# Drawing robot kit

## What it is and who it is for
- A drawing robot kit for children from five years up. The child builds it, sets it down on a large sheet of paper and watches it draw.
- We sell it online, mostly as a gift. Parcels get dropped, and a toy that doesn't run the first time comes back.

## What it must do
- Wander and turn by itself, drawing overlapping rings at least 80 mm across in three colours at once. No steering is needed.
- Look like a character, with a face.
- Go together by hand, without tools or wet glue. An adult may fit the cells with a screwdriver.
- Let the child change markers by hand, and keep their caps on the robot while it draws.

## Limits
- Built: within a 135 mm circle, at most 180 mm tall and 130 g with cells and markers.
- Packed: everything in a carton of 220 x 160 x 60 mm inside.
- Stable: stands on a table top sloping 10 degrees.
- Power: 3 V from replaceable household cells, about 1.5 W, three hours on one set.
- Use: indoors, on paper.

## What it must fit
- Our washable felt-tip markers, 139 mm long without the cap. The barrel tapers from 10.1 mm across, 129 mm above the tip, to 9.4 mm at 31 mm above it.
- Their caps, 33.4 mm long and 10.1 mm across.
- IEC 62115 for electric toys: the cells are reached only with a tool, and the screw stays with its cover.

## Volume and cost
- 50,000 kits a year.
- This is a cheap product. Cost decides between two answers that both work.

The designer's answer:

## Rings from one motor

The robot has to turn and wander on about 1.5 W. Two driven wheels would do it, but two small 3 V motors at about 0.45 A each take 2.7 W, and each needs gears. One geared motor saves the power but draws the same circle again and again.

I use one motor with an off-centre weight and let the three markers be the legs. The shaking makes the nibs stick and slip, so the robot creeps round and drifts. At rest all three legs touch the paper, and every leg draws.

The nibs stand on a circle of 48 mm radius, so the rings are about 96 mm across. The nearest tipping edge is then 48 x cos 60° = 24 mm from the axis.

## Cells over the axis

Three hours at 0.45 A take 1.35 Ah. AAA alkaline cells fall short of that at this drain, so I take two AA cells at 46 g. With them the robot weighs 110 g, or 1.1 N.

The full battery box weighs about 64 g. Lying flat beside the motor it would sit at least 25 mm off the axis and move the centre of mass by 64 x 25 / 110 = 15 mm. The nibs would be loaded unevenly, and the robot would tend to crawl to one side. So the box lies flat on top, above the motor. Its switch and socket are at its rear end, which puts the middle of the cells 0.4 mm from the motor's axis.

## Two decks that grip the markers

One thin sheet can't keep a 139 mm marker upright, so two decks hold it, 28 mm apart from middle to middle. The lower deck is 120 mm across. The upper one is 90 mm, with three ears for the markers.

The decks are 2.2 mm paper-faced foam board. Solid greyboard would be heavier and would hardly give. Foam board lets the marker holes be 9.2 and 9.4 mm, about 0.46 mm under the tapered barrel at each deck. With a marker set 15 mm up or down, the squeeze stays between 0.35 and 0.56 mm.

Three fins slide in from the rim and lock both decks with crossed slots, 2.0 mm wide for 2.2 mm board. Their feet end 14 mm below the spinning weight. Without its markers, the frame stands on the fins and the weight stays clear of the table.

## Shaking force and motor

The weight is a 16 mm acetal disc, 3.5 mm thick, set 3 mm off the shaft. That is about 1 g at 3 mm. At 9,000 rpm (942 rad/s) it pulls with 2.7 N, 2.5 times the robot's own weight, so the nibs should slip on every turn. But the free robot shakes by only 1 x 3 / 110 = 0.03 mm each way. If tests show that the nibs flex instead, the weight must be heavier.

A 130-size motor is enough without gears. The shaft is upright, so the motor never has to lift the weight. Running takes about 0.7 mN m. On fresh cells through the fuse, the stall current is 3 V / 2.1 ohm = 1.4 A, which gives 3.5 x 1.4 / 2.1 = 2.3 mN m.

The weight hangs below the front bush, which carries 2.7 x 32.6 / 24.9 = 3.5 N. On a 2 mm shaft and a 1.6 mm long bush that is 1.1 MPa at 0.94 m/s. Sintered bronze usually takes this, but the bush's wear is to be tested.

## Holding the motor in soft board

The motor's own boss is 6.1 mm across and 1.6 mm high. Straight in the deck, it would press 3.5 N on under 10 mm² of foam. A moulded acetal seat goes between them. Its spigot bears on 11.1 x 2.2 = 24 mm² of deck edge, or 19 mm² without its lead-in chamfer, so the pressure is 0.19 MPa. If the foam loosens in a three-hour test, the spigot must be larger.

A lip on the seat sets the can's angle. At the top, the motor's D-shaped rear boss fits a D-shaped hole in the upper deck, which brings the marker holes of the two decks into line. The 1 mm flange and the 25 mm motor fill the 26 mm between the decks.

## A head that holds the box and the caps

The head is a front panel and two side walls, joined by paper tape inside. They ship flat and fold up. The walls have hooked tabs: the head drops into the upper deck and slides 3.2 mm forward until the front fin stops it. The battery box, stuck down behind the front panel, then bars the way back.

A cross wall, the bridge, ties the side walls together and clears the box by 0.5 mm. The three caps lie on the battery lid in front of it. They are 33.4 mm long in a 33.2 mm space, so the bridge grips them lightly. A bought 16.5 mm wobbly eye gives the robot its face.

## Wires and faults

The motor's two leads and a 100 nF capacitor are soldered on at the factory and bedded in hot melt, because a broken solder joint means a return. The leads run back under the upper deck, up round its rim beside the rear ear, and into the box by a keyed plug that can't be reversed.

A resettable fuse in the box holds 0.5 A and trips at 1 A, so with fresh cells it acts on a stalled motor or a short in the leads. With run-down cells a stalled motor may not trip it. Before release the can's temperature must be measured with the weight held still and the current just under the trip point; if it gets hotter than IEC 62115 allows, the motor must get a thermal cut-out, which the model doesn't have yet. The box is bought complete, with a slide switch and a lid whose screw stays captive.

## Making 50,000 a year

Each kit has nine board pieces. All are cut on steel-rule dies, as is the foam pad under the box. A laser is slower and melts the polystyrene core. The dies here only cut right through, so the boards join by slots and tabs, and by tape at the head's folds. The seat and the weight are small and need close bores, so they are injection moulded.

## Building it and changing cells

The factory presses the motor with its seat into the lower deck, then the weight onto the shaft. The child adds the upper deck, the fins, the head, the box on its pad and the plug. An adult loads the cells and drives the lid screw. The bridge, eye, markers and caps follow.

To change cells, take out the caps, lift off the bridge and undo the lid. The box and the plug stay in place.

## Check against the brief

**Rings:** the nibs stand on a 96 mm circle, in three colours, so the 80 mm is met if the robot turns about its own axis. Wandering and turning are to be tested, since they depend on the friction between nib and paper.

**Build:** met for tools and glue, with only the lid needing a screwdriver. Whether a five-year-old manages the slots is to be tested.

**Markers, caps and face:** the face is met. The markers change without a tool, but whether a child can push them through both holes is to be tested. The caps have their place, but only 0.2 mm of squeeze holds them and the head is open above, so whether they stay there under shaking is to be tested. Whether the holes still grip after many marker changes is to be tested too. Foam that has been squeezed doesn't fully recover.

**Built size:** met. The ears reach 60.5 mm from the axis, a 121 mm circle within the 135 mm. The height is 149 mm, or 164 mm with all markers pushed 15 mm down, under 180 mm.

**Mass:** met at an estimated 110 g of 130 g. The bought parts make up 103 g.

**Slope:** met standing still with the nibs level. Even with all the mass at the cells' height, 107 mm, and 1 mm nearer an edge, it tips at atan(23/107) = 12 degrees. With the markers pushed down it tips at 10.7 degrees. Behaviour on a slope while running is to be tested.

**Carton:** met on size. The lower deck with motor and weight is 37 mm thick, the flat head about 174 mm long and a capped marker 141 mm. The weight is exposed and reaches 6.5 mm below that deck, so a folded card ring 10 mm high must carry the deck by its rim in the carton; it isn't in the model yet. Deck, motor and ring then take 40 mm of the 60 mm height. Side by side, deck, markers and box take 120 + 30 + 35 = 185 of 220 mm, with the flat boards on top. Drops in the post are to be tested.

**Power and run time:** 3 V is met. The estimated 0.45 A gives 1.35 W. That and the three hours are to be tested.

**IEC 62115:** the screwed lid and captive screw are provided. The whole toy is to be tested. The weight spins in the open under the built robot, so its risk to fingers and hair must be assessed; a guard isn't drawn.

**Cost:** not costed; parts, moulds and packing must be priced before release.

Two other weak spots stay open. The box pad sticks only once, so the kit needs a spare, which it lacks so far. A cell change means taking out the caps and the bridge first; the buyer must be asked whether that will do.

design.py (build123d, millimetres) builds the pieces and their assembly, and ends with product, the parts list, where each made piece names the folder of its shop programs. Its other words: bodies: what moves as one, the first standing still; joins: how the copies of a body hold; joints: a tree, each at 0 in the pose drawn; holds_by: the pair that keeps a setting, or hand, or load; lifted: off the floor for this move; flexible: thin and springy; rattles: tumbles in a closed room; cables: drawn only; order: each copy with the way it comes from, and how far; show: about six seconds of the product at work; comes_out: pulls right out; spins: how it spins; in_place: wound, tied or threaded where it sits; yearly: how many are made in a year; spec: the ratings, loads, sizes and flows of such a product; turn: leaves its place by turning; drives: what moves each axis; tools: tool points with their payload. Part 1 of 2:

FILE: design.py
"""Drawing robot kit: a foam-board frame on three felt-tip markers, shaken round by an off-centre weight on a toy motor."""

import math

from build123d import *


BOARD = 2.2
GRIP = 0.2  # how much the board is squeezed in a fit, 9% of its thickness
SLOT = BOARD - GRIP
LEAD_IN = 0.8  # at the mouths of slots and the tips of tabs
MOUTH = 1.5  # radius where a slot opens at a deck's rim
CORNER = 2.5
EDGE = 0.8  # radius of small outer edges
BREAK = 0.3  # chamfer on plugs, pins and bores
TAPE = 1  # double-sided foam tape

# Decks
LOWER_D = 120
LOWER_TOP = 68  # above the paper
DECK_GAP = 26  # takes the 130 motor and the flange of its seat
UPPER_UNDER = LOWER_TOP + DECK_GAP
UPPER_TOP = UPPER_UNDER + BOARD
UPPER_D = 90
EAR_D = 25
EAR_BLEND = 6
MARKER_CIRCLE = 48  # radius
MARKER_ANGLES = {"Yellow": 210, "Orange": 330, "Green": 90}
FIN_ANGLES = (270, 30, 150)
LOWER_HOLE, UPPER_HOLE = 9.2, 9.4  # each about 0.45 under the tapered barrel
LOWER_LAP, UPPER_LAP = 43, 38  # radii at which the slots of deck and fin bottom on each other

# Fin
FIN_IN, FIN_OUT = 28, LOWER_D / 2  # radii
FIN_TONGUE = 31  # radius at which the part above the upper deck ends; the front fin backs the head's front there
FIN_BOTTOM, FIN_H = 45, 60
FIN_SHOULDER = 20

HEAD_W = 35.6  # between the side walls: the 35 mm battery box, the liner and 0.2 of play
LINER_H, LINER_T = 30, 0.2  # the tape
LINER_R, LINER_BACK = 0.3, 30  # inside radius of its folds, and how far it runs along each side
HEAD_FRONT = -FIN_TONGUE
HEAD_INSIDE = HEAD_FRONT + BOARD
FRONT_H = 43
BROW_D = 20
SIDE_L, SIDE_H = 69, 31
SIDE_MID = HEAD_INSIDE + SIDE_L / 2
SIDE_X = (HEAD_W + BOARD) / 2
SIDE_CORNER = 1.5
SIDE_TAB_W, SIDE_TAB_AT = 20, 17
HOOK_L, HOOK_H, HOOK_PLAY = 3, 3.5, 0.4  # the head is dropped into the deck and slid forward, so that its tabs hook under it; the battery box then bars the way back
BRIDGE_W, BRIDGE_TOP_W, BRIDGE_H = 60, 56, SIDE_H
BRIDGE_ARCH = 20  # clears the battery box on its pad
BRIDGE_STEP = 19.5  # height of its shoulders
BRIDGE_LAP = 23  # height at which its slots bottom in those of the side walls

# Wobbly eye, 16.5 mm
EYE_D, EYE_BACK, EYE_RIM = 16.5, 0.5, 1.2
EYE_H, EYE_SKIN, EYE_ROUND = 3.6, 0.2, 2.6
PUPIL_D, PUPIL_T = 9.3, 0.4

# Marker, bought filled and capped: (diameter, height above the nib's tip)
MARKER_L = 139
MARKER_SET, MARKER_OUT = 15, 120  # it is set so far up or down; pulled so far up, it is clear of the robot
BARREL_TOP, BARREL_LOW = (10.1, 129), (9.4, 31.2)
CAP_SEAT_TOP, CAP_SEAT_LOW = (8.4, BARREL_LOW[1]), (8.1, 23)
NOSE_TOP, NOSE_LOW = (7.7, CAP_SEAT_LOW[1]), (7.3, 11.4)
NECK_TOP, NECK_LOW = (4.2, 9.5), (4, 3.6)
NECK_BLEND = 1.5
CAP_BEAD_Z, CAP_BEAD_R, CAP_BEAD_H = 28.3, 0.4, 0.1
VENT_W, VENT_H = 1.2, 0.6  # air notches in the neck
SEAM_Z, SEAM_R, SEAM_DEEP = 5.6, 0.2, 0.1  # groove round the neck, where it is pinched onto the nib
BORE_TOP, BORE_LOW = (8.3, BARREL_TOP[1]), (6.4, 24)
CHAMBER_TOP, CHAMBER_LOW = (5.6, BORE_LOW[1]), (5.3, 12.2)
NIB_SEAT_TOP = (2.3, 10.2)  # a straight seat, 0.2 under the felt nib
NIB_BARB = (2.1, 5.2)  # below this height the seat narrows to a ring that bites into the nib
AIR_W, AIR_DEEP = 0.7, 0.25  # two grooves lead air along the nib and past the reservoir's ledge
NIB_D, NIB_L, NIB_POINT = 2.5, 32, 3.6
RESERVOIR_D, RESERVOIR_L = 6.2, 100
PLUG_FLANGE_D, PLUG_FLANGE_H = 9.7, 1.3
PLUG_D, PLUG_ROUND = 8.5, 3
PLUG_DIMPLE_D, PLUG_DIMPLE_H = 2, 0.2
PLUG_SPIGOT_L, PLUG_GRIP, PLUG_WALL = 7, 0.1, 0.9
SNAP_DEPTH, SNAP_H, SNAP_R = 3.5, 0.15, 1.5  # ring on the spigot, 0.4 over the bore in diameter
PLUG_RIB_T, PLUG_RIB_R = 0.7, 2.5  # three ribs hold the reservoir down
PLUG_DRAFT = 0.6

# Marker's cap: it snaps over the barrel's bead or parks on the end plug; a cup inside seals on the neck, and air passes round the cup (ISO 11540)
MARKER_CAP_L, MARKER_CAP_TIP_D, MARKER_CAP_TIP_BORE = 33.4, 9.6, 8
CUP_DEPTH, CUP_BORE, CUP_WALL = 22.7, 4.1, 0.8  # depth of its rim from the cap's mouth
CAPS_PITCH = BARREL_TOP[0]  # while the robot draws, they lie on the battery lid, where the bridge grips them against the head's front

# Motor, size 130: can 20.1 x 15.1 x 25, shaft 2
MOTOR_D, MOTOR_FLATS, MOTOR_L = 20.1, 15.1, 25
MOTOR_Z = UPPER_UNDER - MOTOR_L
CAN_L, CAN_WALL, CAN_ROUND, CAN_BLEND = 20, 0.5, 1, 1.5
BOSS_D, BOSS_H = 6.1, 1.6
LANCE_IN, LANCE_OUT, LANCE_LOW, LANCE_TOP, LANCE_DEEP = 3.1, 4.3, 8, 14.5, 0.6  # tabs that hold the magnets
REAR_BOSS_D, REAR_BOSS_FLAT, REAR_BOSS_H = 10, 4, 2
CAP_WALL = 1.2
SHAFT_D, SHAFT_OUT, SHAFT_HOLE, END_PLAY = 2, 9, 2.6, 0.2
KNURL_D, KNURL_L, KNURL_TEETH, KNURL_TOOTH = 2.2, 4, 12, 0.2  # straight knurl that bites into the weight
BUSH_D, BUSH_L, BUSH_PLAY = 5, 1.6, 0.04
MAGNET_IN, MAGNET_ARC, MAGNET_Z, MAGNET_L = 6.7, 88, 3, 13
CORE_D, CORE_Z, CORE_L, CORE_HUB, POLE_W, SHOE_T, SHOE_GAP = 12.4, 5.5, 8, 4, 1.8, 0.9, 2
COIL_IN, COIL_OUT, COIL_T = 2.2, 4.5, 1.5
COMMUTATOR_D, COMMUTATOR_Z, COMMUTATOR_L = 4, 17.5, 6
BRUSH_T, BRUSH_H, BRUSH_Z, BRUSH_SPLAY, BRUSH_BACK, TAG_END = 0.3, 2, 22, 10, 2, 11
TAG_REACH, TAG_EYE = 10, 0.6  # the eye through which a lead is soldered
TAG_OFFSET = (COMMUTATOR_D + BRUSH_T) / 2
TAG_X = TAG_OFFSET * math.cos(math.radians(BRUSH_SPLAY)) + TAG_REACH * math.sin(math.radians(BRUSH_SPLAY))
TAG_Y = TAG_REACH * math.cos(math.radians(BRUSH_SPLAY)) - TAG_OFFSET * math.sin(math.radians(BRUSH_SPLAY))
TAG_Z = MOTOR_Z + BRUSH_Z
CAPACITOR_D, CAPACITOR_T, CAPACITOR_LEG, CAPACITOR_DROP = 5, 2, 0.5, 4.2
CAPACITOR_Y = 8.7  # its legs lie along the tags' inner faces
CAPACITOR_X = TAG_X - (TAG_Y - CAPACITOR_Y) * math.tan(math.radians(BRUSH_SPLAY)) - (BRUSH_T + CAPACITOR_LEG) / 2
POTTING_W, POTTING_T, POTTING_LOW, POTTING_TOP, POTTING_ROUND = 12, 6, 15, 24.3, 2  # hot melt over tags, capacitor and the leads' ends

# Motor seat: it spreads the 3.5 N at the motor's boss over 24 mm2 of the lower deck's edge (0.15 MPa), and sets the motor's angle
SEAT_FLANGE_H = MOTOR_Z - LOWER_TOP
SEAT_FLANGE_INSET, SEAT_INSET = 1.2, 2  # of flange and spigot from the can's outline
SEAT_BORE, SEAT_LEAD_IN = 6, 0.5
SEAT_LIP_W, SEAT_LIP_T, SEAT_LIP_H, SEAT_LIP_PLAY = 12, 1.5, 3, 0.05  # along the can's rear flat
SEAT_POCKET_D, SEAT_POCKET_X, SEAT_POCKET_H = 2.6, 5.5, 1.8

WEIGHT_D, WEIGHT_T, WEIGHT_OFFSET = 16, 3.5, 3
WEIGHT_HUB_D, WEIGHT_HUB_H, WEIGHT_BORE = 5.5, 2.2, 1.98
WEIGHT_DRAFT = 1
WEIGHT_CLEAR = 3  # under the lower deck
WEIGHT_Z = LOWER_TOP - BOARD - WEIGHT_CLEAR - WEIGHT_T

# Battery box for two AA cells (IEC LR6: 49.2 to 50.5 long, 14.5 across at most), taped to the upper deck.
BOX_L, BOX_W, BOX_H, BOX_WALL = 67, 35, 18.5, 1.5
BOX_Y, BOX_Z = HEAD_INSIDE + LINER_T + BOX_L / 2, UPPER_TOP + TAPE
BOX_PAD_L, BOX_PAD_W = 60, 30
BAY_L = 55
BAY_FRONT = BOX_WALL - BOX_L / 2
BAY_MID, BAY_REAR = BAY_FRONT + BAY_L / 2, BAY_FRONT + BAY_L
CELL_D, CELL_L, CELL_PIP_D, CELL_PIP_H, CELL_X = 14.3, 50.3, 5.1, 1.2, 8.3
SADDLE_H, SADDLE_PITCH = 0.7, 30
CELL_Z = BOX_WALL + SADDLE_H + CELL_D / 2
CONTACT_W, CONTACT_T, CONTACT_PIP = 10, 0.4, 0.5
CELL_SHIFT = (BAY_L - CELL_L) / 2 - CONTACT_T - CONTACT_PIP  # from the bay's middle, toward the plus contact
SPRING_WIRE, SPRING_FOOT_R, SPRING_TIP_R, SPRING_TURNS = 0.6, 4.4, 1.8, 4  # conical, 1.2 N/mm; its turns nest
SPRING_FREE = 8  # the shortest cell presses it to 4.5 (4.1 N), the longest to 3.2 (5.6 N); the shaking asks 0.6 N
SPRING_FITTED = BAY_L - CELL_L - 2 * CONTACT_T - CONTACT_PIP
LID_T, LID_LEDGE, LID_PLAY, LID_EAR_W = 1.5, 0.6, 0.1, 8
TONGUE_W, TONGUE_T, TONGUE_L = 8, 1, 5  # hooks the lid's front under the case's wall
LID_TILT = 5  # raised so far at its ear, the lid draws out with its screw
NAIL_W, NAIL_L, NAIL_DEEP = 6, 3, 2.1  # notch under the ear's tip
LID_SCREW_AT = (-9, 27.5)
SCREW_D, SCREW_L, SCREW_HEAD_D, SCREW_HEAD_H, SCREW_PILOT, SCREW_RECESS = 2.2, 6.5, 4.2, 1.8, 1.7, 0.5
SCREW_PITCH, SCREW_NECK_D, SCREW_NECK_L = 0.8, 1.6, 2  # captive screw (IEC 62115): its thread is driven right through the lid and stays behind it
KNOB_AT, KNOB_L, KNOB_W, KNOB_H, KNOB_TRAVEL = (4, 28.5), 4.8, 3.4, 5, 3
GROOVE, GROOVE_PITCH = 0.8, 2
SWITCH_X, SWITCH_TOP = KNOB_AT[0] + KNOB_TRAVEL / 2, BOX_H - KNOB_H / 2
SWITCH_L, SWITCH_W, SWITCH_H, PIN_D, PIN_L, PIN_PITCH = 9, 5.4, 4, 0.6, 3, 2.5
SLIDER_W, SLIDER_T = 4.4, 0.8  # the knob's foot, caught between the switch and the case
CRADLE_WALL, TIGHT = 0.8, 0.06  # round the switch; interference of switch and plug in their seats
PIN_END = SWITCH_TOP - SWITCH_H - PIN_L
LUG_W, LUG_L, LUG_DROP = 2, 3, 4  # the end contacts' solder lugs reach into the switch's room
LUG_Z = CELL_Z - LUG_DROP
ROOM_L = BOX_L - BAY_L - 3 * BOX_WALL  # shut room for switch, fuse and socket
ROOM_Y = BAY_REAR + BOX_WALL + ROOM_L / 2
FUSE_D, FUSE_T, FUSE_PITCH, FUSE_REACH, FUSE_LEG = 6.9, 3, 5.1, 7, 0.5  # it lies on a rib, one leg on the plus contact's lug
FUSE_HOLD, FUSE_TRIP = 0.5, 1  # amperes; it trips at half the motor's stall current
FUSE_X, FUSE_Z = CELL_X - FUSE_REACH, LUG_Z + (CONTACT_T + FUSE_LEG) / 2

# The motor's leads, 26 AWG, are soldered on before it is fitted. Their keyed plug (2 mm pitch) goes once into a socket in the box's rear wall
LEAD_D, LEAD_PITCH = 1.3, 2
LEAD_SWAY, LEAD_SAG = 3, 4  # outward from the plug, into the hollow beside the upper deck's rear ear; slack between the decks
SOCKET_W, SOCKET_H, SOCKET_L, SOCKET_PIN_L = 6, 4.8, 5.5, 2
SOCKET_X, SOCKET_Z = -12.5, BOX_WALL + SOCKET_H / 2
PIN_Y = BOX_L / 2 - SOCKET_L - SOCKET_PIN_L  # tips of the socket's solder pins
RED_X, BLACK_X = SOCKET_X - LEAD_PITCH / 2, SOCKET_X + LEAD_PITCH / 2
LEAD_PLUG_W, LEAD_PLUG_H, LEAD_PLUG_IN, LEAD_PLUG_OUT, LEAD_PLUG_KEY = 4.8, 3.2, 4.5, 5, 1
LEAD_PLUG_EAR_W, LEAD_PLUG_EAR_L = 7.5, 1.2  # flange for the fingers

ON_BASE = (Align.CENTER, Align.CENTER, Align.MIN)
HANGING = (Align.CENTER, Align.CENTER, Align.MAX)
FROM_LEFT = (Align.MIN, Align.CENTER)
FROM_BELOW = (Align.CENTER, Align.MIN)


def rim(size):
    """A (diameter, height) as a point of a half section."""
    return size[0] / 2, size[1]


def lean(height):
    return height * math.tan(math.radians(PLUG_DRAFT))


def corners_at(sketch, *points):
    return [min(sketch.vertices(), key=lambda v: math.dist((v.X, v.Y), p)) for p in points]


def slot_mouths(sketch, radius):
    """The corners where the three fin slots open at a deck's rim."""
    return corners_at(sketch, *[tuple(Vector(radius, side * SLOT / 2).rotate(Axis.Z, angle))[:2] for angle in FIN_ANGLES for side in (-1, 1)])


def marker_places():
    return PolarLocations(MARKER_CIRCLE, len(MARKER_ANGLES), MARKER_ANGLES["Green"])


def make_lower_deck():
    with BuildPart() as deck:
        with BuildSketch() as outline:
            Circle(LOWER_D / 2)
            with PolarLocations(LOWER_LAP, len(FIN_ANGLES), FIN_ANGLES[0]):
                Rectangle(LOWER_D, SLOT, align=FROM_LEFT, mode=Mode.SUBTRACT)
            fillet(slot_mouths(outline, LOWER_D / 2), MOUTH)
            with marker_places():
                Circle(LOWER_HOLE / 2, mode=Mode.SUBTRACT)
            add(can_outline(SEAT_INSET + GRIP / 2), mode=Mode.SUBTRACT)  # grips and clocks the motor's seat
        extrude(amount=BOARD)
    return deck.part


def make_upper_deck():
    with BuildPart() as deck:
        with BuildSketch() as outline:
            Circle(UPPER_D / 2)
            with marker_places():
                Circle(EAR_D / 2)
            fillet([v for v in outline.vertices() if abs(math.hypot(v.X, v.Y) - UPPER_D / 2) < 0.01 and abs(v.X) < UPPER_D / 2 - 0.01], EAR_BLEND)
            with PolarLocations(UPPER_LAP, len(FIN_ANGLES), FIN_ANGLES[0]):
                Rectangle(UPPER_D, SLOT, align=FROM_LEFT, mode=Mode.SUBTRACT)
            fillet(slot_mouths(outline, UPPER_D / 2), MOUTH)
            with marker_places():
                Circle(UPPER_HOLE / 2, mode=Mode.SUBTRACT)
            with Locations(*[(x, SIDE_MID + y - SIDE_TAB_W / 2) for x in (-SIDE_X, SIDE_X) for y in (-SIDE_TAB_AT, SIDE_TAB_AT)]):
                Rectangle(BOARD, SIDE_TAB_W + HOOK_L + HOOK_PLAY, align=FROM_BELOW, mode=Mode.SUBTRACT)  # the hooked tabs drop in without a squeeze
            add(rear_boss_outline(GRIP / 2), mode=Mode.SUBTRACT)  # its flat takes the 130 motor's torque
        extrude(amount=BOARD)
    return deck.part


def make_fin():
    """x is the radius from the robot's axis, y the height above the paper."""
    top = FIN_BOTTOM + FIN_H
    laps = ((LOWER_LAP, LOWER_TOP - BOARD / 2), (UPPER_LAP, UPPER_TOP - BOARD / 2))
    with BuildPart() as fin:
        with BuildSketch() as outline:
            Polygon((FIN_IN, FIN_BOTTOM), (FIN_OUT, FIN_BOTTOM), (FIN_OUT, top), (FIN_TONGUE, top), (FIN_TONGUE, laps[1][1]), (FIN_IN, laps[1][1]), align=None)
            with Locations(*laps):
                Rectangle(FIN_OUT, SLOT, align=(Align.MAX, Align.CENTER), mode=Mode.SUBTRACT)
            fillet(corners_at(outline, (FIN_OUT, top)), FIN_SHOULDER)
            fillet([v for v in outline.vertices() if v.X == FIN_IN or abs(v.Y - FIN_BOTTOM) < 0.01] + corners_at(outline, (FIN_TONGUE, top)), CORNER)
            fillet(corners_at(outline, (FIN_TONGUE, UPPER_TOP)), LEAD_IN)
        extrude(amount=BOARD / 2, both=True)
    return fin.part


def hooked_tab():
    """Under a panel's foot, its toe toward -x; the toe's ramp draws the deck into a gap as tight as a slot."""
    heel, toe, low = SIDE_TAB_W / 2, -SIDE_TAB_W / 2 - HOOK_L, -BOARD - HOOK_H
    with BuildSketch() as tab:
        Polygon((-heel, 0), (-heel, -SLOT), (toe, -SLOT), (toe, low), (heel, low), (heel, 0), align=None)
        chamfer(corners_at(tab, (toe, -SLOT), (toe, low), (heel, low)), LEAD_IN)
    return tab.sketch


def make_head_front():
    with BuildPart() as front:
        with BuildSketch() as outline:
            Rectangle(HEAD_W, FRONT_H, align=FROM_BELOW)
            fillet(outline.vertices().group_by(Axis.Y)[-1], CORNER)
            with Locations((0, FRONT_H)):
                Circle(BROW_D / 2)
            fillet(corners_at(outline, (-BROW_D / 2, FRONT_H), (BROW_D / 2, FRONT_H)), EDGE)
        extrude(amount=BOARD / 2, both=True)
    return front.part


def make_head_side():
    tab = hooked_tab()
    with BuildPart() as side:
        with BuildSketch() as outline:
            Rectangle(SIDE_L, SIDE_H, align=FROM_BELOW)
            with Locations((0, BRIDGE_LAP)):
                Rectangle(SLOT, SIDE_H, align=FROM_BELOW, mode=Mode.SUBTRACT)
            fillet([v for v in outline.vertices().group_by(Axis.Y)[-1] if v.X > -SIDE_L / 4], SIDE_CORNER)
            with Locations((-SIDE_TAB_AT, 0), (SIDE_TAB_AT, 0)):
                add(tab)
        extrude(amount=BOARD / 2, both=True)
    return side.part


def make_head_liner():
    """The paper on which the head folds; y = 0 is the face that is glued to the front panel."""
    with BuildPart() as liner:
        with BuildSketch():
            with Locations((0, LINER_BACK)):
                RectangleRounded(HEAD_W, 2 * LINER_BACK, LINER_R + LINER_T)
                RectangleRounded(HEAD_W - 2 * LINER_T, 2 * (LINER_BACK - LINER_T), LINER_R, mode=Mode.SUBTRACT)
            Rectangle(HEAD_W, LINER_BACK, align=FROM_BELOW, mode=Mode.INTERSECT)
        extrude(amount=LINER_H)
    return liner.part


def make_head_bridge():
    """Ties the side walls together across the battery box; it is lifted off by its wings to change cells."""
    step = (BRIDGE_W - BRIDGE_TOP_W) / 2
    with BuildPart() as bridge:
        with BuildSketch() as outline:
            Polygon((0, 0), (BRIDGE_W / 2, 0), (BRIDGE_W / 2, BRIDGE_STEP), (BRIDGE_TOP_W / 2, BRIDGE_STEP + step), (BRIDGE_TOP_W / 2, BRIDGE_H), (0, BRIDGE_H), align=None)
            mirror(about=Plane.YZ)
            Rectangle(2 * SIDE_X, BRIDGE_ARCH, align=FROM_BELOW, mode=Mode.SUBTRACT)
            with Locations((-SIDE_X, 0), (SIDE_X, 0)):
                Rectangle(SLOT, BRIDGE_LAP, align=FROM_BELOW, mode=Mode.SUBTRACT)
            fillet(outline.vertices().group_by(Axis.Y)[-1], CORNER)
            fillet([v for v in outline.vertices() if v.Y < BRIDGE_LAP], LEAD_IN)
        extrude(amount=BOARD / 2, both=True)
    return bridge.part


def make_box_pad():
    with BuildPart() as pad:
        with BuildSketch():
            RectangleRounded(BOX_PAD_W, BOX_PAD_L, CORNER)
        extrude(amount=TAPE)
    return pad.part


def make_motor_seat():
    """z = 0 is the lower deck's top."""
    lip_y = MOTOR_FLATS / 2 + SEAT_LIP_PLAY
    with BuildPart() as seat:
        with BuildSketch():
            add(can_outline(SEAT_FLANGE_INSET))
            Rectangle(SEAT_LIP_W, lip_y + SEAT_LIP_T, align=FROM_BELOW)
        extrude(amount=SEAT_FLANGE_H)
        extrude(can_outline(SEAT_INSET), -BOARD)
        chamfer(seat.edges().group_by(Axis.Z)[0], SEAT_LEAD_IN)
        with BuildSketch(Plane.XY.offset(SEAT_FLANGE_H)):
            with Locations((0, lip_y)):
                Rectangle(SEAT_LIP_W, SEAT_LIP_T, align=FROM_BELOW)
        extrude(amount=SEAT_LIP_H)
        chamfer(seat.edges().group_by(Axis.Z)[-1].sort_by(Axis.Y)[0], SEAT_LEAD_IN)
        with Locations((0, 0, SEAT_FLANGE_H)):
            CounterSinkHole(SEAT_BORE / 2, SEAT_BORE / 2 + BREAK, counter_sink_angle=90)  # 0.1 tight on the 130 motor's boss
        with Locations((-SEAT_POCKET_X, 0, -BOARD), (SEAT_POCKET_X, 0, -BOARD)):
            Cylinder(SEAT_POCKET_D / 2, SEAT_POCKET_H, align=ON_BASE, mode=Mode.SUBTRACT)  # keep the walls even
    return seat.part


def make_barrel_bore():
    """The room inside a marker's barrel, from the nib's seat to the plug's lead-in."""
    mouth, top = rim(BORE_TOP)
    with BuildPart() as bore:
        with BuildSketch(Plane.XZ):
            Polygon((0, NECK_LOW[1]), (NIB_BARB[0] / 2, NECK_LOW[1]), rim(NIB_BARB), (NIB_SEAT_TOP[0] / 2, NIB_BARB[1]), *map(rim, (NIB_SEAT_TOP, CHAMBER_LOW, CHAMBER_TOP, BORE_LOW)),
                    (mouth, top - 2 * BREAK), (mouth + BREAK / 2, top), (0, top), align=None)
            with Locations((mouth - lean(SNAP_DEPTH) + SNAP_H - SNAP_R, top - SNAP_DEPTH)):
                Circle(SNAP_R)  # groove for the plug's ring
        revolve(axis=Axis.Z)
        with Locations((0, 0, NECK_LOW[1])):
            Box(NIB_D + 2 * AIR_DEEP, AIR_W, CHAMBER_LOW[1] - NECK_LOW[1], align=ON_BASE)
        with Locations((0, 0, NOSE_TOP[1] + AIR_DEEP)):
            Box(BORE_LOW[0] - PLUG_GRIP / 2, AIR_W, BORE_LOW[1] - NOSE_TOP[1], align=ON_BASE)
    return bore.part


def make_barrel():
    bore = make_barrel_bore()
    with BuildPart() as barrel:
        with BuildSketch(Plane.XZ) as half:
            Polygon((0, NECK_LOW[1]), *map(rim, (NECK_LOW, NECK_TOP, NOSE_LOW, NOSE_TOP, CAP_SEAT_LOW, CAP_SEAT_TOP, BARREL_LOW, BARREL_TOP)), (0, BARREL_TOP[1]), align=None)
            fillet(corners_at(half, rim(NECK_TOP)), NECK_BLEND)
            chamfer(corners_at(half, rim(BARREL_LOW)), BREAK)  # leads it into the decks
            with Locations((CAP_SEAT_TOP[0] / 2 + CAP_BEAD_H - CAP_BEAD_R, CAP_BEAD_Z)):
                Circle(CAP_BEAD_R)  # bead for the cap
            with Locations((NECK_LOW[0] / 2 - SEAM_DEEP + SEAM_R, SEAM_Z)):
                Circle(SEAM_R, mode=Mode.SUBTRACT)
        revolve(axis=Axis.Z)
        add(bore, mode=Mode.SUBTRACT)
        with Locations((0, 0, NECK_LOW[1])):
            Box(2 * NECK_LOW[0], VENT_W, 2 * VENT_H, mode=Mode.SUBTRACT)
    return barrel.part


def make_end_plug():
    """z = 0 is the face that seats on the barrel."""
    high = MARKER_L - BARREL_TOP[1]
    spigot = (BORE_TOP[0] + PLUG_GRIP) / 2
    room = spigot - PLUG_WALL
    stop = BORE_LOW[1] + RESERVOIR_L - BARREL_TOP[1]
    with BuildSketch() as ring:
        with Locations((spigot - lean(SNAP_DEPTH) + SNAP_H, -SNAP_DEPTH)):
            Circle(SNAP_R, align=(Align.MAX, Align.CENTER))
            Rectangle(PLUG_WALL / 2, 2 * SNAP_R, align=(Align.MAX, Align.CENTER), mode=Mode.INTERSECT)
    with BuildPart() as plug:
        with BuildSketch(Plane.XZ) as half:
            crown = (PLUG_D / 2 - lean(high), high)
            vault = (room - lean(high + PLUG_SPIGOT_L), high - PLUG_WALL - PLUG_DIMPLE_H)
            tip = (spigot - lean(PLUG_SPIGOT_L), -PLUG_SPIGOT_L)
            Polygon((room, -PLUG_SPIGOT_L), tip, (spigot, 0), (PLUG_FLANGE_D / 2, 0), (PLUG_FLANGE_D / 2 - lean(PLUG_FLANGE_H), PLUG_FLANGE_H),
                    (PLUG_D / 2, PLUG_FLANGE_H), crown, (0, high), (0, vault[1]), vault, align=None)
            fillet(corners_at(half, crown), PLUG_ROUND)
            fillet(corners_at(half, vault), PLUG_ROUND - PLUG_WALL)
            chamfer(corners_at(half, tip), BREAK)
            fillet(corners_at(half, (PLUG_D / 2, PLUG_FLANGE_H)), BREAK)
            add(ring.sketch)
        revolve(axis=Axis.Z)
        with Locations((0, 0, high - PLUG_DIMPLE_H)):
            Cylinder(PLUG_DIMPLE_D / 2, PLUG_DIMPLE_H, align=ON_BASE, mode=Mode.SUBTRACT)
        with BuildSketch(Plane.XY.offset(stop)):
            with PolarLocations(PLUG_RIB_R, 3):
                Rectangle(room - PLUG_RIB_R + 0.1, PLUG_RIB_T, align=FROM_LEFT)
        extrude(amount=high - PLUG_ROUND / 2 - stop, taper=-PLUG_DRAFT)
    return plug.part


def make_marker_cap():
    """z = 0 is its mouth, which seats on the barrel's shoulder."""
    mouth, cup = CAP_SEAT_TOP[0] / 2, CUP_BORE / 2 + CUP_WALL
    with BuildPart() as cap:
        with BuildSketch(Plane.XZ) as half:
            Polygon((mouth, 0), (BARREL_TOP[0] / 2, 0), (MARKER_CAP_TIP_D / 2, MARKER_CAP_L), (MARKER_CAP_TIP_BORE / 2, MARKER_CAP_L), align=None)
            chamfer(corners_at(half, (mouth, 0)), BREAK)
            with Locations((mouth + CAP_BEAD_H - CAP_BEAD_R, CAP_SEAT_TOP[1] - CAP_BEAD_Z)):
                Circle(CAP_BEAD_R, mode=Mode.SUBTRACT)  # groove for the bead
        revolve(axis=Axis.Z)
        with BuildSketch(Plane.XY.offset(CUP_DEPTH)):
            Circle(cup)
            with PolarLocations(0, 3):
                Rectangle((MARKER_CAP_TIP_D - CUP_WALL) / 2, CUP_WALL, align=FROM_LEFT)
        extrude(amount=MARKER_CAP_L - CUP_DEPTH)
        with Locations(Location((0, 0, CUP_DEPTH), (180, 0, 0))):
            CounterSinkHole(CUP_BORE / 2, CUP_BORE / 2 + BREAK, MARKER_CAP_L - CUP_DEPTH - CUP_WALL)
    return cap.part


def make_nib():
    with BuildPart() as nib:
        with BuildSketch(Plane.XZ):
            with Locations((0, NIB_POINT)):
                Ellipse(NIB_D / 2, NIB_POINT)
                Rectangle(NIB_D, NIB_L - NIB_POINT, align=FROM_BELOW)
            split(bisect_by=Plane.YZ)
        revolve(axis=Axis.Z)
        chamfer(nib.edges().group_by(Axis.Z)[-1], 2 * BREAK)
    return nib.part


def make_reservoir():
    with BuildPart() as reservoir:
        Cylinder(RESERVOIR_D / 2, RESERVOIR_L, align=ON_BASE)
        Cylinder(NIB_D / 2, NIB_L - BORE_LOW[1], align=ON_BASE, mode=Mode.SUBTRACT)  # pierced by the nib
    return reservoir.part


def make_weight():
    with BuildPart() as weight:
        with BuildSketch():
            with Locations((WEIGHT_OFFSET, 0)):
                Circle(WEIGHT_D / 2)
        extrude(amount=WEIGHT_T, taper=WEIGHT_DRAFT)
        fillet(weight.edges().group_by(Axis.Z)[-1], EDGE)
        with BuildSketch(Plane.XY.offset(WEIGHT_T)):
            Circle(WEIGHT_HUB_D / 2)
        extrude(amount=WEIGHT_HUB_H, taper=WEIGHT_DRAFT)
        Cylinder(WEIGHT_BORE / 2, WEIGHT_T + WEIGHT_HUB_H, align=ON_BASE, mode=Mode.SUBTRACT)  # for the 130 motor's knurled 2 mm shaft
        chamfer(weight.edges().group_by(Axis.Z)[-1].sort_by(SortBy.RADIUS)[0], BREAK)
    return weight.part


def make_eye_back():
    with BuildPart() as back:
        Cylinder(EYE_D / 2, EYE_BACK, align=ON_BASE)
    return back.part


def make_eye_dome():
    with BuildPart() as dome:
        Cylinder(EYE_D / 2, EYE_SKIN, align=ON_BASE)
        for inset, mode in ((0, Mode.ADD), (EYE_SKIN, Mode.SUBTRACT)):
            edge = EYE_D / 2 - EYE_RIM - inset
            with BuildSketch(Plane.XZ) as half:
                with BuildLine():
                    Polyline((0, EYE_H - inset), (0, 0), (edge, 0), (edge, EYE_ROUND - inset))
                    TangentArc((0, EYE_H - inset), (edge, EYE_ROUND - inset), tangent=(1, 0))
                make_face()
                fillet(corners_at(half, (edge, EYE_ROUND)), EYE_ROUND - EYE_BACK - inset)
            revolve(axis=Axis.Z, mode=mode)
    return dome.part


def make_pupil():
    with BuildPart() as pupil:
        Cylinder(PUPIL_D / 2, PUPIL_T, align=ON_BASE)
    return pupil.part


def can_outline(inset=0):
    with BuildSketch() as outline:
        Circle(MOTOR_D / 2 - inset)
        Rectangle(MOTOR_D, MOTOR_FLATS - 2 * inset, mode=Mode.INTERSECT)
        fillet([v for v in outline.vertices() if abs(v.Y) > CAN_BLEND], CAN_BLEND)
    return outline.sketch


def rear_boss_outline(inset=0):
    with BuildSketch() as outline:
        Circle(REAR_BOSS_D / 2 - inset)
        with Locations((0, REAR_BOSS_FLAT - inset)):
            Rectangle(REAR_BOSS_D, REAR_BOSS_D, align=FROM_BELOW, mode=Mode.SUBTRACT)
    return outline.sketch


def make_motor_can():
    """z = 0 is the can's front; the shaft points down."""
    with BuildSketch(Plane.XZ) as lances:
        with BuildLine():
            Polyline((LANCE_IN, LANCE_TOP), (LANCE_IN, LANCE_LOW), (LANCE_OUT, LANCE_LOW))
            TangentArc((LANCE_OUT, LANCE_LOW), (LANCE_IN, LANCE_TOP), tangent=(0, 1))
        make_face()
        mirror(about=Plane.YZ)
    with BuildPart() as dents:
        extrude(Pos(0, MOTOR_FLATS / 2, 0) * lances.sketch, LANCE_DEEP, dir=(0, -1, 0))
        mirror(about=Plane.XZ)
    with BuildPart() as can:
        extrude(can_outline(), CAN_L)
        fillet(can.edges().group_by(Axis.Z)[0], CAN_ROUND)
        extrude(Pos(0, 0, CAN_WALL) * can_outline(CAN_WALL), CAN_L, mode=Mode.SUBTRACT)
        with Locations((0, 0, (LANCE_LOW + LANCE_TOP) / 2)):
            with GridLocations(LANCE_IN + LANCE_OUT, MOTOR_FLATS - LANCE_DEEP - CAN_WALL, 2, 2):
                Box(LANCE_OUT - LANCE_IN + CAN_WALL, LANCE_DEEP + CAN_WALL, LANCE_TOP - LANCE_LOW + CAN_WALL)
        add(dents.part, mode=Mode.SUBTRACT)
        with Locations((0, 0, -BOSS_H)):
            Cylinder(BOSS_D / 2, BOSS_H, align=ON_BASE)
            Cylinder(SHAFT_HOLE / 2, BOSS_H, align=ON_BASE, mode=Mode.SUBTRACT)
        with Locations((0, 0, CAN_WALL - BUSH_L)):
            Cylinder(BUSH_D / 2, BUSH_L, align=ON_BASE, mode=Mode.SUBTRACT)
    return can.part


def brush_places():
    return [Rot(0, 0, -side * BRUSH_SPLAY) * Pos(side * TAG_OFFSET, 0, BRUSH_Z) for side in (-1, 1)]


def make_motor_brush():
    """One strip is brush and solder tag."""
    with BuildPart() as brush:
        with Locations((0, (TAG_END - BRUSH_BACK) / 2, 0)):
            Box(BRUSH_T, TAG_END + BRUSH_BACK, BRUSH_H)
        with Locations(Location((0, TAG_REACH, 0), (0, 90, 0))):
            Hole(TAG_EYE / 2)
    return brush.part


def make_motor_end_cap():
    brush = make_motor_brush()
    with BuildPart() as cap:
        extrude(Pos(0, 0, CAN_L) * can_outline(), MOTOR_L - CAN_L)
        extrude(Pos(0, 0, MOTOR_L) * rear_boss_outline(), REAR_BOSS_H)
        chamfer(cap.edges().group_by(Axis.Z)[-1], BREAK)
        extrude(Pos(0, 0, CAN_L) * can_outline(CAP_WALL), MOTOR_L - CAN_L - CAP_WALL, mode=Mode.SUBTRACT)
        Cylinder(SHAFT_HOLE / 2, MOTOR_L + REAR_BOSS_H, align=ON_BASE, mode=Mode.SUBTRACT)
        with Locations((0, 0, MOTOR_L - CAP_WALL)):
            Cylinder(BUSH_D / 2, BUSH_L, align=ON_BASE, mode=Mode.SUBTRACT)
        with Locations(*brush_places()):
            add(brush, mode=Mode.SUBTRACT)
    return cap.part


def make_motor_bush():
    with BuildPart() as bush:
        Cylinder(BUSH_D / 2, BUSH_L, align=ON_BASE)
        Hole((SHAFT_D + BUSH_PLAY) / 2)
    return bush.part


def make_motor_magnet():
    with BuildPart() as magnet:
        with BuildSketch(Plane.XZ):
            with Locations((MAGNET_IN, 0)):
                Rectangle(MOTOR_D / 2 - CAN_WALL - MAGNET_IN, MAGNET_L, align=(Align.MIN, Align.MIN))
        revolve(axis=Axis.Z, revolution_arc=MAGNET_ARC)
    return magnet.part


def make_motor_rotor():
    """Shaft, three-pole core, windings and commutator."""
    with BuildPart() as rotor:
        with Locations((0, 0, -SHAFT_OUT)):
            Cylinder(SHAFT_D / 2, SHAFT_OUT + MOTOR_L + REAR_BOSS_H - CAN_WALL, align=ON_BASE)
        chamfer(rotor.edges().group_by(Axis.Z)[0], BREAK)
        with BuildSketch(Plane.XY.offset(2 * BREAK - SHAFT_OUT)):
            with PolarLocations(0, KNURL_TEETH):
                Rectangle(KNURL_D / 2, KNURL_TOOTH, align=FROM_LEFT)
        extrude(amount=KNURL_L)
        with BuildSketch(Plane.XY.offset(CORE_Z)):
            Circle(CORE_D / 2)
            Circle(CORE_D / 2 - SHOE_T, mode=Mode.SUBTRACT)
            with PolarLocations(0, 3, 60):
                Rectangle(CORE_D, SHOE_GAP, align=FROM_LEFT, mode=Mode.SUBTRACT)
            with PolarLocations(0, 3):
                Rectangle((CORE_D - SHOE_T) / 2, POLE_W, align=FROM_LEFT)
            Circle(CORE_HUB / 2)
        extrude(amount=CORE_L)
        with BuildSketch(*[Plane.YZ.rotated((0, 0, angle)).offset(COIL_IN) for angle in (0, 120, 240)]):
            with Locations((0, CORE_Z + CORE_L / 2)):
                RectangleRounded(POLE_W + 2 * COIL_T, CORE_L + 2 * COIL_T, COIL_T)
        extrude(amount=COIL_OUT - COIL_IN)
        with Locations((0, 0, COMMUTATOR_Z)):
            Cylinder(COMMUTATOR_D / 2, COMMUTATOR_L, align=ON_BASE)
        with Locations((0, 0, CAN_WALL + END_PLAY)):
            Cylinder(CORE_HUB / 2, CORE_Z, align=ON_BASE)  # thrust sleeve
    return rotor.part


def make_capacitor():
    """z = 0 is the tips of its legs."""
    with BuildPart() as capacitor:
        with Locations(Location((0, 0, -CAPACITOR_DROP), (90, 0, 0))):
            Cylinder(CAPACITOR_D / 2, CAPACITOR_T)
        fillet(capacitor.edges().filter_by(GeomType.CIRCLE), EDGE)
        for side in (-1, 1):
            with BuildLine(Plane.XZ) as leg:
                FilletPolyline((side * CAPACITOR_X, 0), (side * CAPACITOR_X, -CAPACITOR_DROP), (side * CAPACITOR_LEG, -CAPACITOR_DROP), radius=EDGE)
            with BuildSketch():
                with Locations((side * CAPACITOR_X, 0)):
                    Circle(CAPACITOR_LEG / 2)
            sweep(path=leg.line)
    return capacitor.part


def make_potting():
    """In the motor's coordinates: it sticks to the rear flat, and each lead's insulation is bedded in it."""
    brush, capacitor = make_motor_brush(), make_capacitor()
    with BuildPart() as potting:
        with Locations((0, MOTOR_FLATS / 2, POTTING_LOW)):
            Box(POTTING_W, POTTING_T, POTTING_TOP - POTTING_LOW, align=(Align.CENTER, Align.MIN, Align.MIN))
        fillet([e for e in potting.edges() if e.center().Y > (MOTOR_FLATS + POTTING_T / 2) / 2], POTTING_ROUND)
        with Locations(*brush_places()):
            add(brush, mode=Mode.SUBTRACT)
        with Locations((0, CAPACITOR_Y, BRUSH_Z + BRUSH_H / 2)):
            add(capacitor, mode=Mode.SUBTRACT)
        with Locations(*[Location((x, TAG_Y, BRUSH_Z), (-90, 0, 0)) for x in (-TAG_X, TAG_X)]):
            Cylinder(LEAD_D / 2 + LID_PLAY, POTTING_T, align=ON_BASE, mode=Mode.SUBTRACT)
    return potting.part


def make_fuse():
    """A disc that lies flat, its legs toward +x."""
    with BuildPart() as fuse:
        Cylinder(FUSE_D / 2, FUSE_T)
        fillet(fuse.edges().filter_by(GeomType.CIRCLE), EDGE)
        with BuildSketch(Plane.YZ):
            with GridLocations(FUSE_PITCH, 0, 2, 1):
                Circle(FUSE_LEG / 2)
        extrude(amount=FUSE_REACH)
    return fuse.part


def lid_blank(play):
    """The lid's plate, the ear for its screw and the tongue at its front."""
    with BuildPart() as blank:
        with BuildSketch(Plane.XY.offset(BOX_H - LID_T)):
            with Locations((0, BAY_FRONT + play)):
                Rectangle(BOX_W - 2 * (BOX_WALL - LID_LEDGE + play), BAY_L + LID_LEDGE - 2 * play, align=FROM_BELOW)
            with Locations((LID_SCREW_AT[0], LID_SCREW_AT[1] - LID_EAR_W / 2)):
                SlotCenterToCenter(LID_EAR_W, LID_EAR_W - 2 * play, rotation=90)
        extrude(amount=LID_T)
        with Locations((0, play - BOX_L / 2, BOX_H - LID_T)):
            Box(TONGUE_W - 2 * play, TONGUE_L, TONGUE_T - 2 * play, align=(Align.CENTER, Align.MIN, Align.MAX))
    return blank.part


def make_box_case():
    lid_room = lid_blank(0)
    with BuildPart() as case:
        Box(BOX_W, BOX_L, BOX_H, align=ON_BASE)
        fillet(case.edges().filter_by(Axis.Z), BOX_WALL)
        fillet(case.edges().group_by(Axis.Z)[0], EDGE)
        with Locations((0, BAY_MID, BOX_WALL)):
            Box(BOX_W - 2 * BOX_WALL, BAY_L, BOX_H - BOX_WALL - LID_T, align=ON_BASE, mode=Mode.SUBTRACT)
            Box(BOX_WALL, BAY_L - 4 * BOX_WALL, CELL_D * 2 / 3, align=ON_BASE)  # parts the cells
            with GridLocations(0, SADDLE_PITCH, 1, 2):
                Box(BOX_W - 2 * BOX_WALL, BOX_WALL, SADDLE_H, align=ON_BASE)
        with Locations((0, ROOM_Y, BOX_WALL)):
            Box(BOX_W - 2 * BOX_WALL, ROOM_L, SWITCH_TOP - BOX_WALL, align=ON_BASE, mode=Mode.SUBTRACT)
        with Locations((FUSE_X, ROOM_Y, BOX_WALL)):
            Box(FUSE_T, ROOM_L, FUSE_Z - FUSE_T / 2 - BOX_WALL, align=ON_BASE)  # the fuse is glued on this rib
        with Locations((SWITCH_X, KNOB_AT[1], SWITCH_TOP)):
            Box(SWITCH_L + 2 * CRADLE_WALL, SWITCH_W + 2 * CRADLE_WALL, SWITCH_H, align=HANGING)
            Box(SWITCH_L - TIGHT, SWITCH_W - TIGHT, SWITCH_H, align=HANGING, mode=Mode.SUBTRACT)
        with Locations((*LID_SCREW_AT, SWITCH_TOP)):
            Cylinder(SCREW_D, SCREW_L, align=HANGING)
        with Locations(*[(x, BAY_REAR, LUG_Z) for x in (-CELL_X, CELL_X)]):
            Box(LUG_W, 2 * LUG_L, CONTACT_T, mode=Mode.SUBTRACT)
        with Locations((SOCKET_X, BOX_L / 2, SOCKET_Z)):
            Box(SOCKET_W, 2 * SOCKET_L, SOCKET_H, mode=Mode.SUBTRACT)
        add(lid_room, mode=Mode.SUBTRACT)
        with Locations((LID_SCREW_AT[0], BOX_L / 2, BOX_H)):
            Box(NAIL_W, 2 * NAIL_L, NAIL_DEEP, align=HANGING, mode=Mode.SUBTRACT)
        with Locations((*LID_SCREW_AT, BOX_H)):
            Hole(SCREW_PILOT / 2, SCREW_L + 1)
        with Locations((SWITCH_X, KNOB_AT[1], BOX_H)):
            Box(KNOB_L + KNOB_TRAVEL, KNOB_W + 2 * LID_PLAY, KNOB_H, mode=Mode.SUBTRACT)
    return case.part


def make_box_lid():
    blank = lid_blank(LID_PLAY)
    with BuildPart() as lid:
        add(blank)
        with Locations((*LID_SCREW_AT, BOX_H)):
            Hole(SCREW_D / 2)  # threaded by the screw, whose neck then turns freely in its 1.8 core
    return lid.part


def make_slide_switch():
    with BuildPart() as switch:
        Box(SWITCH_L, SWITCH_W, SWITCH_H, align=HANGING)
        with GridLocations(PIN_PITCH, 0, 3, 1):
            Cylinder(PIN_D / 2, SWITCH_H + PIN_L, align=HANGING)
        Box(KNOB_L + KNOB_TRAVEL, SLIDER_W + LID_PLAY, SLIDER_T, align=HANGING, mode=Mode.SUBTRACT)
    return switch.part


def make_box_knob():
    with BuildPart() as knob:
        Box(KNOB_L, KNOB_W, KNOB_H)
        with Locations((0, 0, -KNOB_H / 2)):
            Box(KNOB_L, SLIDER_W, SLIDER_T, align=HANGING)
        with Locations((0, 0, KNOB_H / 2)):
            with GridLocations(GROOVE_PITCH, 0, 2, 1):
                Box(GROOVE, KNOB_W, GROOVE, mode=Mode.SUBTRACT)
    return knob.part


def contact(plus=None, minus=None):
    """A plate on z = 0 with a pip for a cell's plus and a conical spring for a cell's minus, at those x; the spring stands as the cell has pressed it."""
    ends = [x for x in (plus, minus) if x is not None]
    with BuildPart() as plate:
        with Locations((sum(ends) / len(ends), 0)):
            Box(max(ends) - min(ends) + CONTACT_W, CONTACT_W, CONTACT_T, align=ON_BASE)
        if len(ends) == 1:
            with Locations((ends[0], -LUG_DROP)):
                Box(LUG_W, CONTACT_T, LUG_L, align=HANGING)
        if plus is not None:
            with Locations((plus, 0, CONTACT_T)):
                Cylinder(CELL_PIP_D / 3, CONTACT_PIP, align=ON_BASE)
        if minus is not None:
            cone = math.degrees(math.atan((SPRING_FOOT_R - SPRING_TIP_R) / SPRING_FITTED))
            with BuildLine() as coil:
                turns = Helix(SPRING_FITTED / SPRING_TURNS, SPRING_FITTED, SPRING_FOOT_R, (minus, 0, CONTACT_T), cone_angle=-cone)
            with BuildSketch(Plane(turns @ 0, z_dir=turns % 0)):
                Circle(SPRING_WIRE / 2)
            sweep(path=coil.line, is_frenet=True)
    return plate.part


def make_link_contact():
    return contact(plus=-CELL_X, minus=CELL_X)


def make_plus_contact():
    return contact(plus=CELL_X)


def make_minus_contact():
    return contact(minus=-CELL_X)


def make_cell():
    with BuildPart() as cell:
        Cylinder(CELL_D / 2, CELL_L - CELL_PIP_H, align=ON_BASE)
        chamfer(cell.edges().filter_by(GeomType.CIRCLE), BREAK)
        Cylinder(CELL_PIP_D / 2, CELL_L, align=ON_BASE)
    return cell.part


def make_lid_screw():
    with BuildPart() as screw:
        Cylinder(SCREW_HEAD_D / 2, SCREW_HEAD_H, align=ON_BASE)
        fillet(screw.edges().group_by(Axis.Z)[-1], EDGE)
        with Locations((0, 0, SCREW_HEAD_H)):
            for turn in (0, 90):
                Box(SCREW_D, SCREW_RECESS, SCREW_HEAD_H, rotation=(0, 0, turn), mode=Mode.SUBTRACT)  # cross recess
        Cylinder(SCREW_NECK_D / 2, SCREW_NECK_L, align=HANGING)
        with Locations((0, 0, -SCREW_NECK_L)):
            Cylinder(SCREW_D / 2, SCREW_L - SCREW_NECK_L, align=HANGING)
        chamfer(screw.edges().group_by(Axis.Z)[0], LEAD_IN)
    return screw.part


def plug_outline(under=0):
    with BuildSketch(Plane.XZ) as outline:
        Rectangle(LEAD_PLUG_W - under, LEAD_PLUG_H - under)
        with Locations((0, -LEAD_PLUG_H / 2)):
            Rectangle(LEAD_PLUG_KEY, LEAD_PLUG_KEY)  # key against reversed poles
    return outline.sketch


def make_socket():
    """y = 0 is its mouth."""
    outline = plug_outline(TIGHT)
    with BuildPart() as socket:
        Box(SOCKET_W, SOCKET_L, SOCKET_H, align=(Align.CENTER, Align.MAX, Align.CENTER))
        extrude(outline, LEAD_PLUG_IN, dir=(0, -1, 0), mode=Mode.SUBTRACT)
        with BuildSketch(Plane.XZ.offset(SOCKET_L)):
            with GridLocations(LEAD_PITCH, 0, 2, 1):
                Circle(PIN_D / 2)
        extrude(amount=SOCKET_PIN_L)
    return socket.part


def make_lead_plug():
    outline = plug_outline()
    with BuildPart() as plug:
        extrude(outline, LEAD_PLUG_IN, dir=(0, -1, 0))
        chamfer(plug.faces().sort_by(Axis.Y)[0].edges(), BREAK)
        Box(SOCKET_W, LEAD_PLUG_OUT, LEAD_PLUG_H + LEAD_PLUG_KEY, align=(Align.CENTER, Align.MIN, Align.CENTER))
        with Locations((0, LEAD_PLUG_OUT - LEAD_PLUG_EAR_L / 2, 0)):
            Box(LEAD_PLUG_EAR_W, LEAD_PLUG_EAR_L, LEAD_PLUG_H + LEAD_PLUG_KEY)
    return plug.part


def marker_at(colour):
    angle = math.radians(MARKER_ANGLES[colour])
    return [MARKER_CIRCLE * math.cos(angle), MARKER_CIRCLE * math.sin(angle), 0]

if __name__ == "__main__":
    fin, side, barrel, end_plug, nib, reservoir = make_fin(), make_head_side(), make_barrel(), make_end_plug(), make_nib(), make_reservoir()
    bush, magnet, brush, cell, cap = make_motor_bush(), make_motor_magnet(), make_motor_brush(), make_cell(), make_marker_cap()
    upright = Rot(90, 0, 0)
    yellow, orange, green = (Pos(*marker_at(colour)) * Rot(0, 0, 90) for colour in MARKER_ANGLES)
    on_barrel, in_barrel = Pos(0, 0, BARREL_TOP[1]), Pos(0, 0, BORE_LOW[1])
    motor, box = Pos(0, 0, MOTOR_Z), Pos(0, BOX_Y, BOX_Z)
    eye = Pos(0, HEAD_FRONT, UPPER_TOP + FRONT_H) * upright
    bay_front, bay_rear = box * Pos(0, BAY_FRONT, CELL_Z) * Rot(-90, 0, 0), box * Pos(0, BAY_REAR, CELL_Z) * upright
    mouth = box * Pos(SOCKET_X, BOX_L / 2, SOCKET_Z)
    cap_row = Pos((CAPS_PITCH - HEAD_W) / 2 + LINER_T, HEAD_INSIDE + LINER_T, BOX_Z + BOX_H + CAPS_PITCH / 2) * Rot(-90, 0, 0)
    assembly = Compound(children=[
        Pos(0, 0, LOWER_TOP - BOARD) * make_lower_deck(),  # Lower deck-1
        Pos(0, 0, UPPER_UNDER) * make_upper_deck(),  # Upper deck-1
        *[Rot(0, 0, angle) * upright * fin for angle in FIN_ANGLES],  # Fin
        Pos(0, HEAD_FRONT + BOARD / 2, UPPER_TOP) * upright * make_head_front(),  # Head front-1
        *[Pos(x, SIDE_MID, UPPER_TOP) * Rot(0, 0, 90) * upright * side for x in (-SIDE_X, SIDE_X)],  # Head side
        Pos(0, HEAD_INSIDE, UPPER_TOP) * make_head_liner(),  # Head liner-1
        Pos(0, SIDE_MID, UPPER_TOP) * upright * make_head_bridge(),  # Head bridge-1
        eye * make_eye_back(),  # Eye back-1
        eye * Pos(0, 0, EYE_BACK) * make_eye_dome(),  # Eye dome-1
        eye * Pos(0, PUPIL_D / 2 + EYE_RIM + EYE_SKIN - EYE_D / 2, EYE_BACK) * make_pupil(),  # Pupil-1
        yellow * barrel,  # Yellow barrel-1
        orange * barrel,  # Orange barrel-1
        green * barrel,  # Green barrel-1
        yellow * on_barrel * end_plug,  # Yellow end plug-1
        orange * on_barrel * end_plug,  # Orange end plug-1
        green * on_barrel * end_plug,  # Green end plug-1
        yellow * nib,  # Yellow nib-1
        orange * nib,  # Orange nib-1
        green * nib,  # Green nib-1
        yellow * in_barrel * reservoir,  # Yellow reservoir-1
        orange * in_barrel * reservoir,  # Orange reservoir-1
        green * in_barrel * reservoir,  # Green reservoir-1
        cap_row * cap,  # Green cap-1
        cap_row * Pos(CAPS_PITCH, 0, 0) * cap,  # Yellow cap-1
        cap_row * Pos(2 * CAPS_PITCH, 0, 0) * cap,  # Orange cap-1
        Pos(0, 0, LOWER_TOP) * make_motor_seat(),  # Motor seat-1
        motor * make_motor_can(),  # Motor can-1
        motor * make_motor_end_cap(),  # Motor end cap-1
        *[motor * Pos(0, 0, z) * bush for z in (CAN_WALL - BUSH_L, MOTOR_L - CAP_WALL)],  # Motor bush
        *[motor * Pos(0, 0, MAGNET_Z) * Rot(0, 0, angle - MAGNET_ARC / 2) * magnet for angle in (0, 180)],  # Motor magnet
        *[motor * place * brush for place in brush_places()],  # Motor brush
        motor * make_motor_rotor(),  # Motor rotor-1
        Pos(0, CAPACITOR_Y, TAG_Z + BRUSH_H / 2) * make_capacitor(),  # Capacitor-1
        motor * make_potting(),  # Potting-1
        Pos(0, 0, WEIGHT_Z) * make_weight(),  # Off-centre weight-1
        Pos(0, BOX_Y, UPPER_TOP) * make_box_pad(),  # Box pad-1
        box * make_box_case(),  # Battery case-1
        box * make_box_lid(),  # Battery lid-1
        box * Pos(*LID_SCREW_AT, BOX_H) * make_lid_screw(),  # Lid screw-1
        box * Pos(*KNOB_AT, BOX_H) * make_box_knob(),  # Switch knob-1
        box * Pos(SWITCH_X, KNOB_AT[1], SWITCH_TOP) * make_slide_switch(),  # Slide switch-1
        box * Pos(FUSE_X, ROOM_Y, FUSE_Z) * make_fuse(),  # Fuse-1
        bay_front * make_link_contact(),  # Link contact-1
        bay_rear * make_plus_contact(),  # Plus contact-1
        bay_rear * make_minus_contact(),  # Minus contact-1
        *[box * Pos(way * CELL_X, BAY_MID + way * (CELL_SHIFT - CELL_L / 2), CELL_Z) * Rot(-90 * way, 0, 0) * cell for way in (-1, 1)],  # Cell
        mouth * make_socket(),  # Lead socket-1
        mouth * make_lead_plug(),  # Lead plug-1
    ])

MOTOR = "small brushed DC motor FA-130 with knurled shaft, 3 V, 12000 rpm, 2.1 A stalled"
BATTERY_BOX = f"battery holder 2 x AA, 67 x 35 x 18.5, 3 V, with screwed lid, switch, socket, PTC fuse (holds {FUSE_HOLD} A, trips at {FUSE_TRIP} A) and springs {SPRING_FREE} mm free"
EYE = "self-adhesive wobbly eye 16.5 mm"
COLOURS = {"Yellow": ("#e6d21e", "#e2b51c"), "Orange": ("#f2701c", "#d42a1c"), "Green": ("#1fae78", "#0b4d2c")}  # plastic, ink
MARKERS = {c: f"washable felt-tip marker 10 x 139, {c.lower()}" for c in COLOURS}
MARKER_PARTS = ("barrel", "end plug", "nib", "reservoir")
MOTOR_FIXED = ["Motor can-1", "Motor end cap-1", "Motor bush-1", "Motor bush-2", "Motor magnet-1", "Motor magnet-2", "Motor brush-1", "Motor brush-2"]
BOX_PARTS = ["Battery case-1", "Slide switch-1", "Switch knob-1", "Link contact-1", "Plus contact-1", "Minus contact-1", "Fuse-1", "Lead socket-1"]
UP, DOWN, BACK, FRONT, RIGHT, LEFT = [0, 0, 1], [0, 0, -1], [0, 1, 0], [0, -1, 0], [1, 0, 0], [-1, 0, 0]


def in_box(x, y, z):
    return [x, BOX_Y + y, BOX_Z + z]


def motor_lead(tag_x, plug_x):
    """From a motor tag backward under the upper deck, up round its rim and into the plug."""
    x, y, z = in_box(plug_x, BOX_L / 2 + LEAD_PLUG_OUT, SOCKET_Z)
    potted = MOTOR_FLATS / 2 + POTTING_T
    return [["frame", [tag_x, TAG_Y, TAG_Z], BACK],
            ["frame", [tag_x, potted, TAG_Z], BACK],
            ["frame", [(tag_x + x - LEAD_SWAY) / 2, (potted + y) / 2, TAG_Z - LEAD_SAG], [-1, 2, 0]],
            ["frame", [x - LEAD_SWAY, y, TAG_Z], BACK],
            ["frame", [x - LEAD_SWAY, y + (z - TAG_Z) / 2, (z + TAG_Z) / 2], UP],
            ["plug", [x, y, z], FRONT]]


product = {
    "name": "Drawing robot kit",
    "yearly": 50000,
    "pieces": {
        "Lower deck": {"folder": "lower_deck", "material": "foam", "finish": "#c7b5aa plastic"},
        "Upper deck": {"folder": "upper_deck", "material": "foam", "finish": "#eb9a26 plastic"},
        "Fin": {"folder": "fin", "material": "foam", "finish": "#e6a622 plastic"},
        "Head front": {"folder": "head_front", "material": "foam", "finish": "#edb02c plastic"},
        "Head side": {"folder": "head_side", "material": "foam", "finish": "#e6981c plastic"},
        "Head bridge": {"folder": "head_bridge", "material": "foam", "finish": "#dd8620 plastic"},
        "Box pad": {"folder": "box_pad", "material": "foam", "finish": "#303030 plastic"},
        "Motor seat": {"folder": "motor_seat", "material": "acetal (POM)", "finish": "black plastic"},
        "Off-centre weight": {"folder": "weight", "material": "acetal (POM)", "finish": "white plastic"},
        **{f"{c} barrel": {"bought": MARKERS[c], "material": "PP", "finish": f"{plastic} plastic", "grams": 2.9} for c, (plastic, _) in COLOURS.items()},
        **{f"{c} end plug": {"bought": MARKERS[c], "material": "PP", "finish": f"{plastic} plastic", "grams": 0.4} for c, (plastic, _) in COLOURS.items()},
        **{f"{c} nib": {"bought": MARKERS[c], "material": "hard polyester felt", "finish": f"{ink} plastic", "grams": 0.15} for c, (_, ink) in COLOURS.items()},
        **{f"{c} reservoir": {"bought": MARKERS[c], "material": "polyester felt", "finish": f"{ink} plastic", "grams": 2.2} for c, (_, ink) in COLOURS.items()},
        **{f"{c} cap": {"bought": f"ventilated cap that comes on the {MARKERS[c]}", "material": "PP", "finish": f"{plastic} plastic", "grams": 0.9} for c, (plastic, _) in COLOURS.items()},
        "Head liner": {"bought": "self-adhesive paper hinge tape 30 x 0.2, 95 long", "material": "paper", "finish": "#e6981c plastic", "grams": 0.5},
        "Eye back": {"bought": EYE, "material": "PVC", "finish": "white plastic", "grams": 0.15},
        "Eye dome": {"bought": EYE, "material": "PET", "finish": "clear", "grams": 0.1},
        "Pupil": {"bought": EYE, "material": "PVC", "finish": "black plastic", "grams": 0.04, "rattles": True},
        "Motor can": {"bought": MOTOR, "material": "steel", "finish": "zinc steel", "grams": 5.2},
        "Motor end cap": {"bought": MOTOR, "material": "PA6", "finish": "white plastic", "grams": 0.8},
        "Motor bush": {"bought": MOTOR, "material": "sintered bronze", "finish": "bronze", "grams": 0.2},
        "Motor magnet": {"bought": MOTOR, "material": "ferrite", "finish": "dark grey plastic", "grams": 2.3},
        "Motor brush": {"bought": MOTOR, "material": "phosphor bronze", "finish": "brass", "grams": 0.07},
        "Motor rotor": {"bought": MOTOR, "material": "steel", "finish": "steel", "grams": 5.7},
        "Capacitor": {"bought": "ceramic disc capacitor 100 nF 50 V", "material": "ceramic, tinned copper legs", "finish": "#c9782c plastic", "grams": 0.15},
        "Potting": {"bought": "polyamide hot-melt glue", "material": "polyamide hot melt", "finish": "#d8c27a plastic", "grams": 0.5},
        "Battery case": {"bought": BATTERY_BOX, "material": "ABS", "finish": "black plastic", "grams": 12.5},
        "Battery lid": {"bought": BATTERY_BOX, "material": "ABS", "finish": "black plastic", "grams": 3,
                        "threads": [{"male": False, "d": SCREW_D, "pitch": SCREW_PITCH, "from": [*LID_SCREW_AT, BOX_H], "to": [*LID_SCREW_AT, BOX_H - LID_T]}]},
        "Slide switch": {"bought": BATTERY_BOX, "material": "steel", "finish": "nickel", "grams": 0.4},
        "Switch knob": {"bought": BATTERY_BOX, "material": "ABS", "finish": "grey plastic", "grams": 0.1},
        "Link contact": {"bought": BATTERY_BOX, "material": "spring steel, nickel plated", "finish": "nickel", "grams": 0.9, "flexible": True},
        "Plus contact": {"bought": BATTERY_BOX, "material": "spring steel, nickel plated", "finish": "nickel", "grams": 0.3},
        "Minus contact": {"bought": BATTERY_BOX, "material": "spring steel, nickel plated", "finish": "nickel", "grams": 0.4, "flexible": True},
        "Fuse": {"bought": BATTERY_BOX, "material": "epoxy, tinned copper legs", "finish": "#d9b23a plastic", "grams": 0.3},
        "Lead socket": {"bought": BATTERY_BOX, "material": "PA6", "finish": "white plastic", "grams": 0.25},
        "Lid screw": {"bought": f"captive pan head tapping screw {SCREW_D} x {SCREW_L}, neck {SCREW_NECK_D} x {SCREW_NECK_L}", "material": "steel", "finish": "zinc steel", "grams": 0.3,
                      "threads": [{"male": True, "d": SCREW_D, "pitch": -SCREW_PITCH, "from": [0, 0, -SCREW_NECK_L], "to": [0, 0, -SCREW_L]}]},
        "Cell": {"bought": "CELL AA", "grams": 23},
        "Lead plug": {"bought": "keyed plug with finger flange, 2 pins at 2 mm, 2 A", "material": "PA6", "finish": "white plastic", "grams": 0.15},
    },
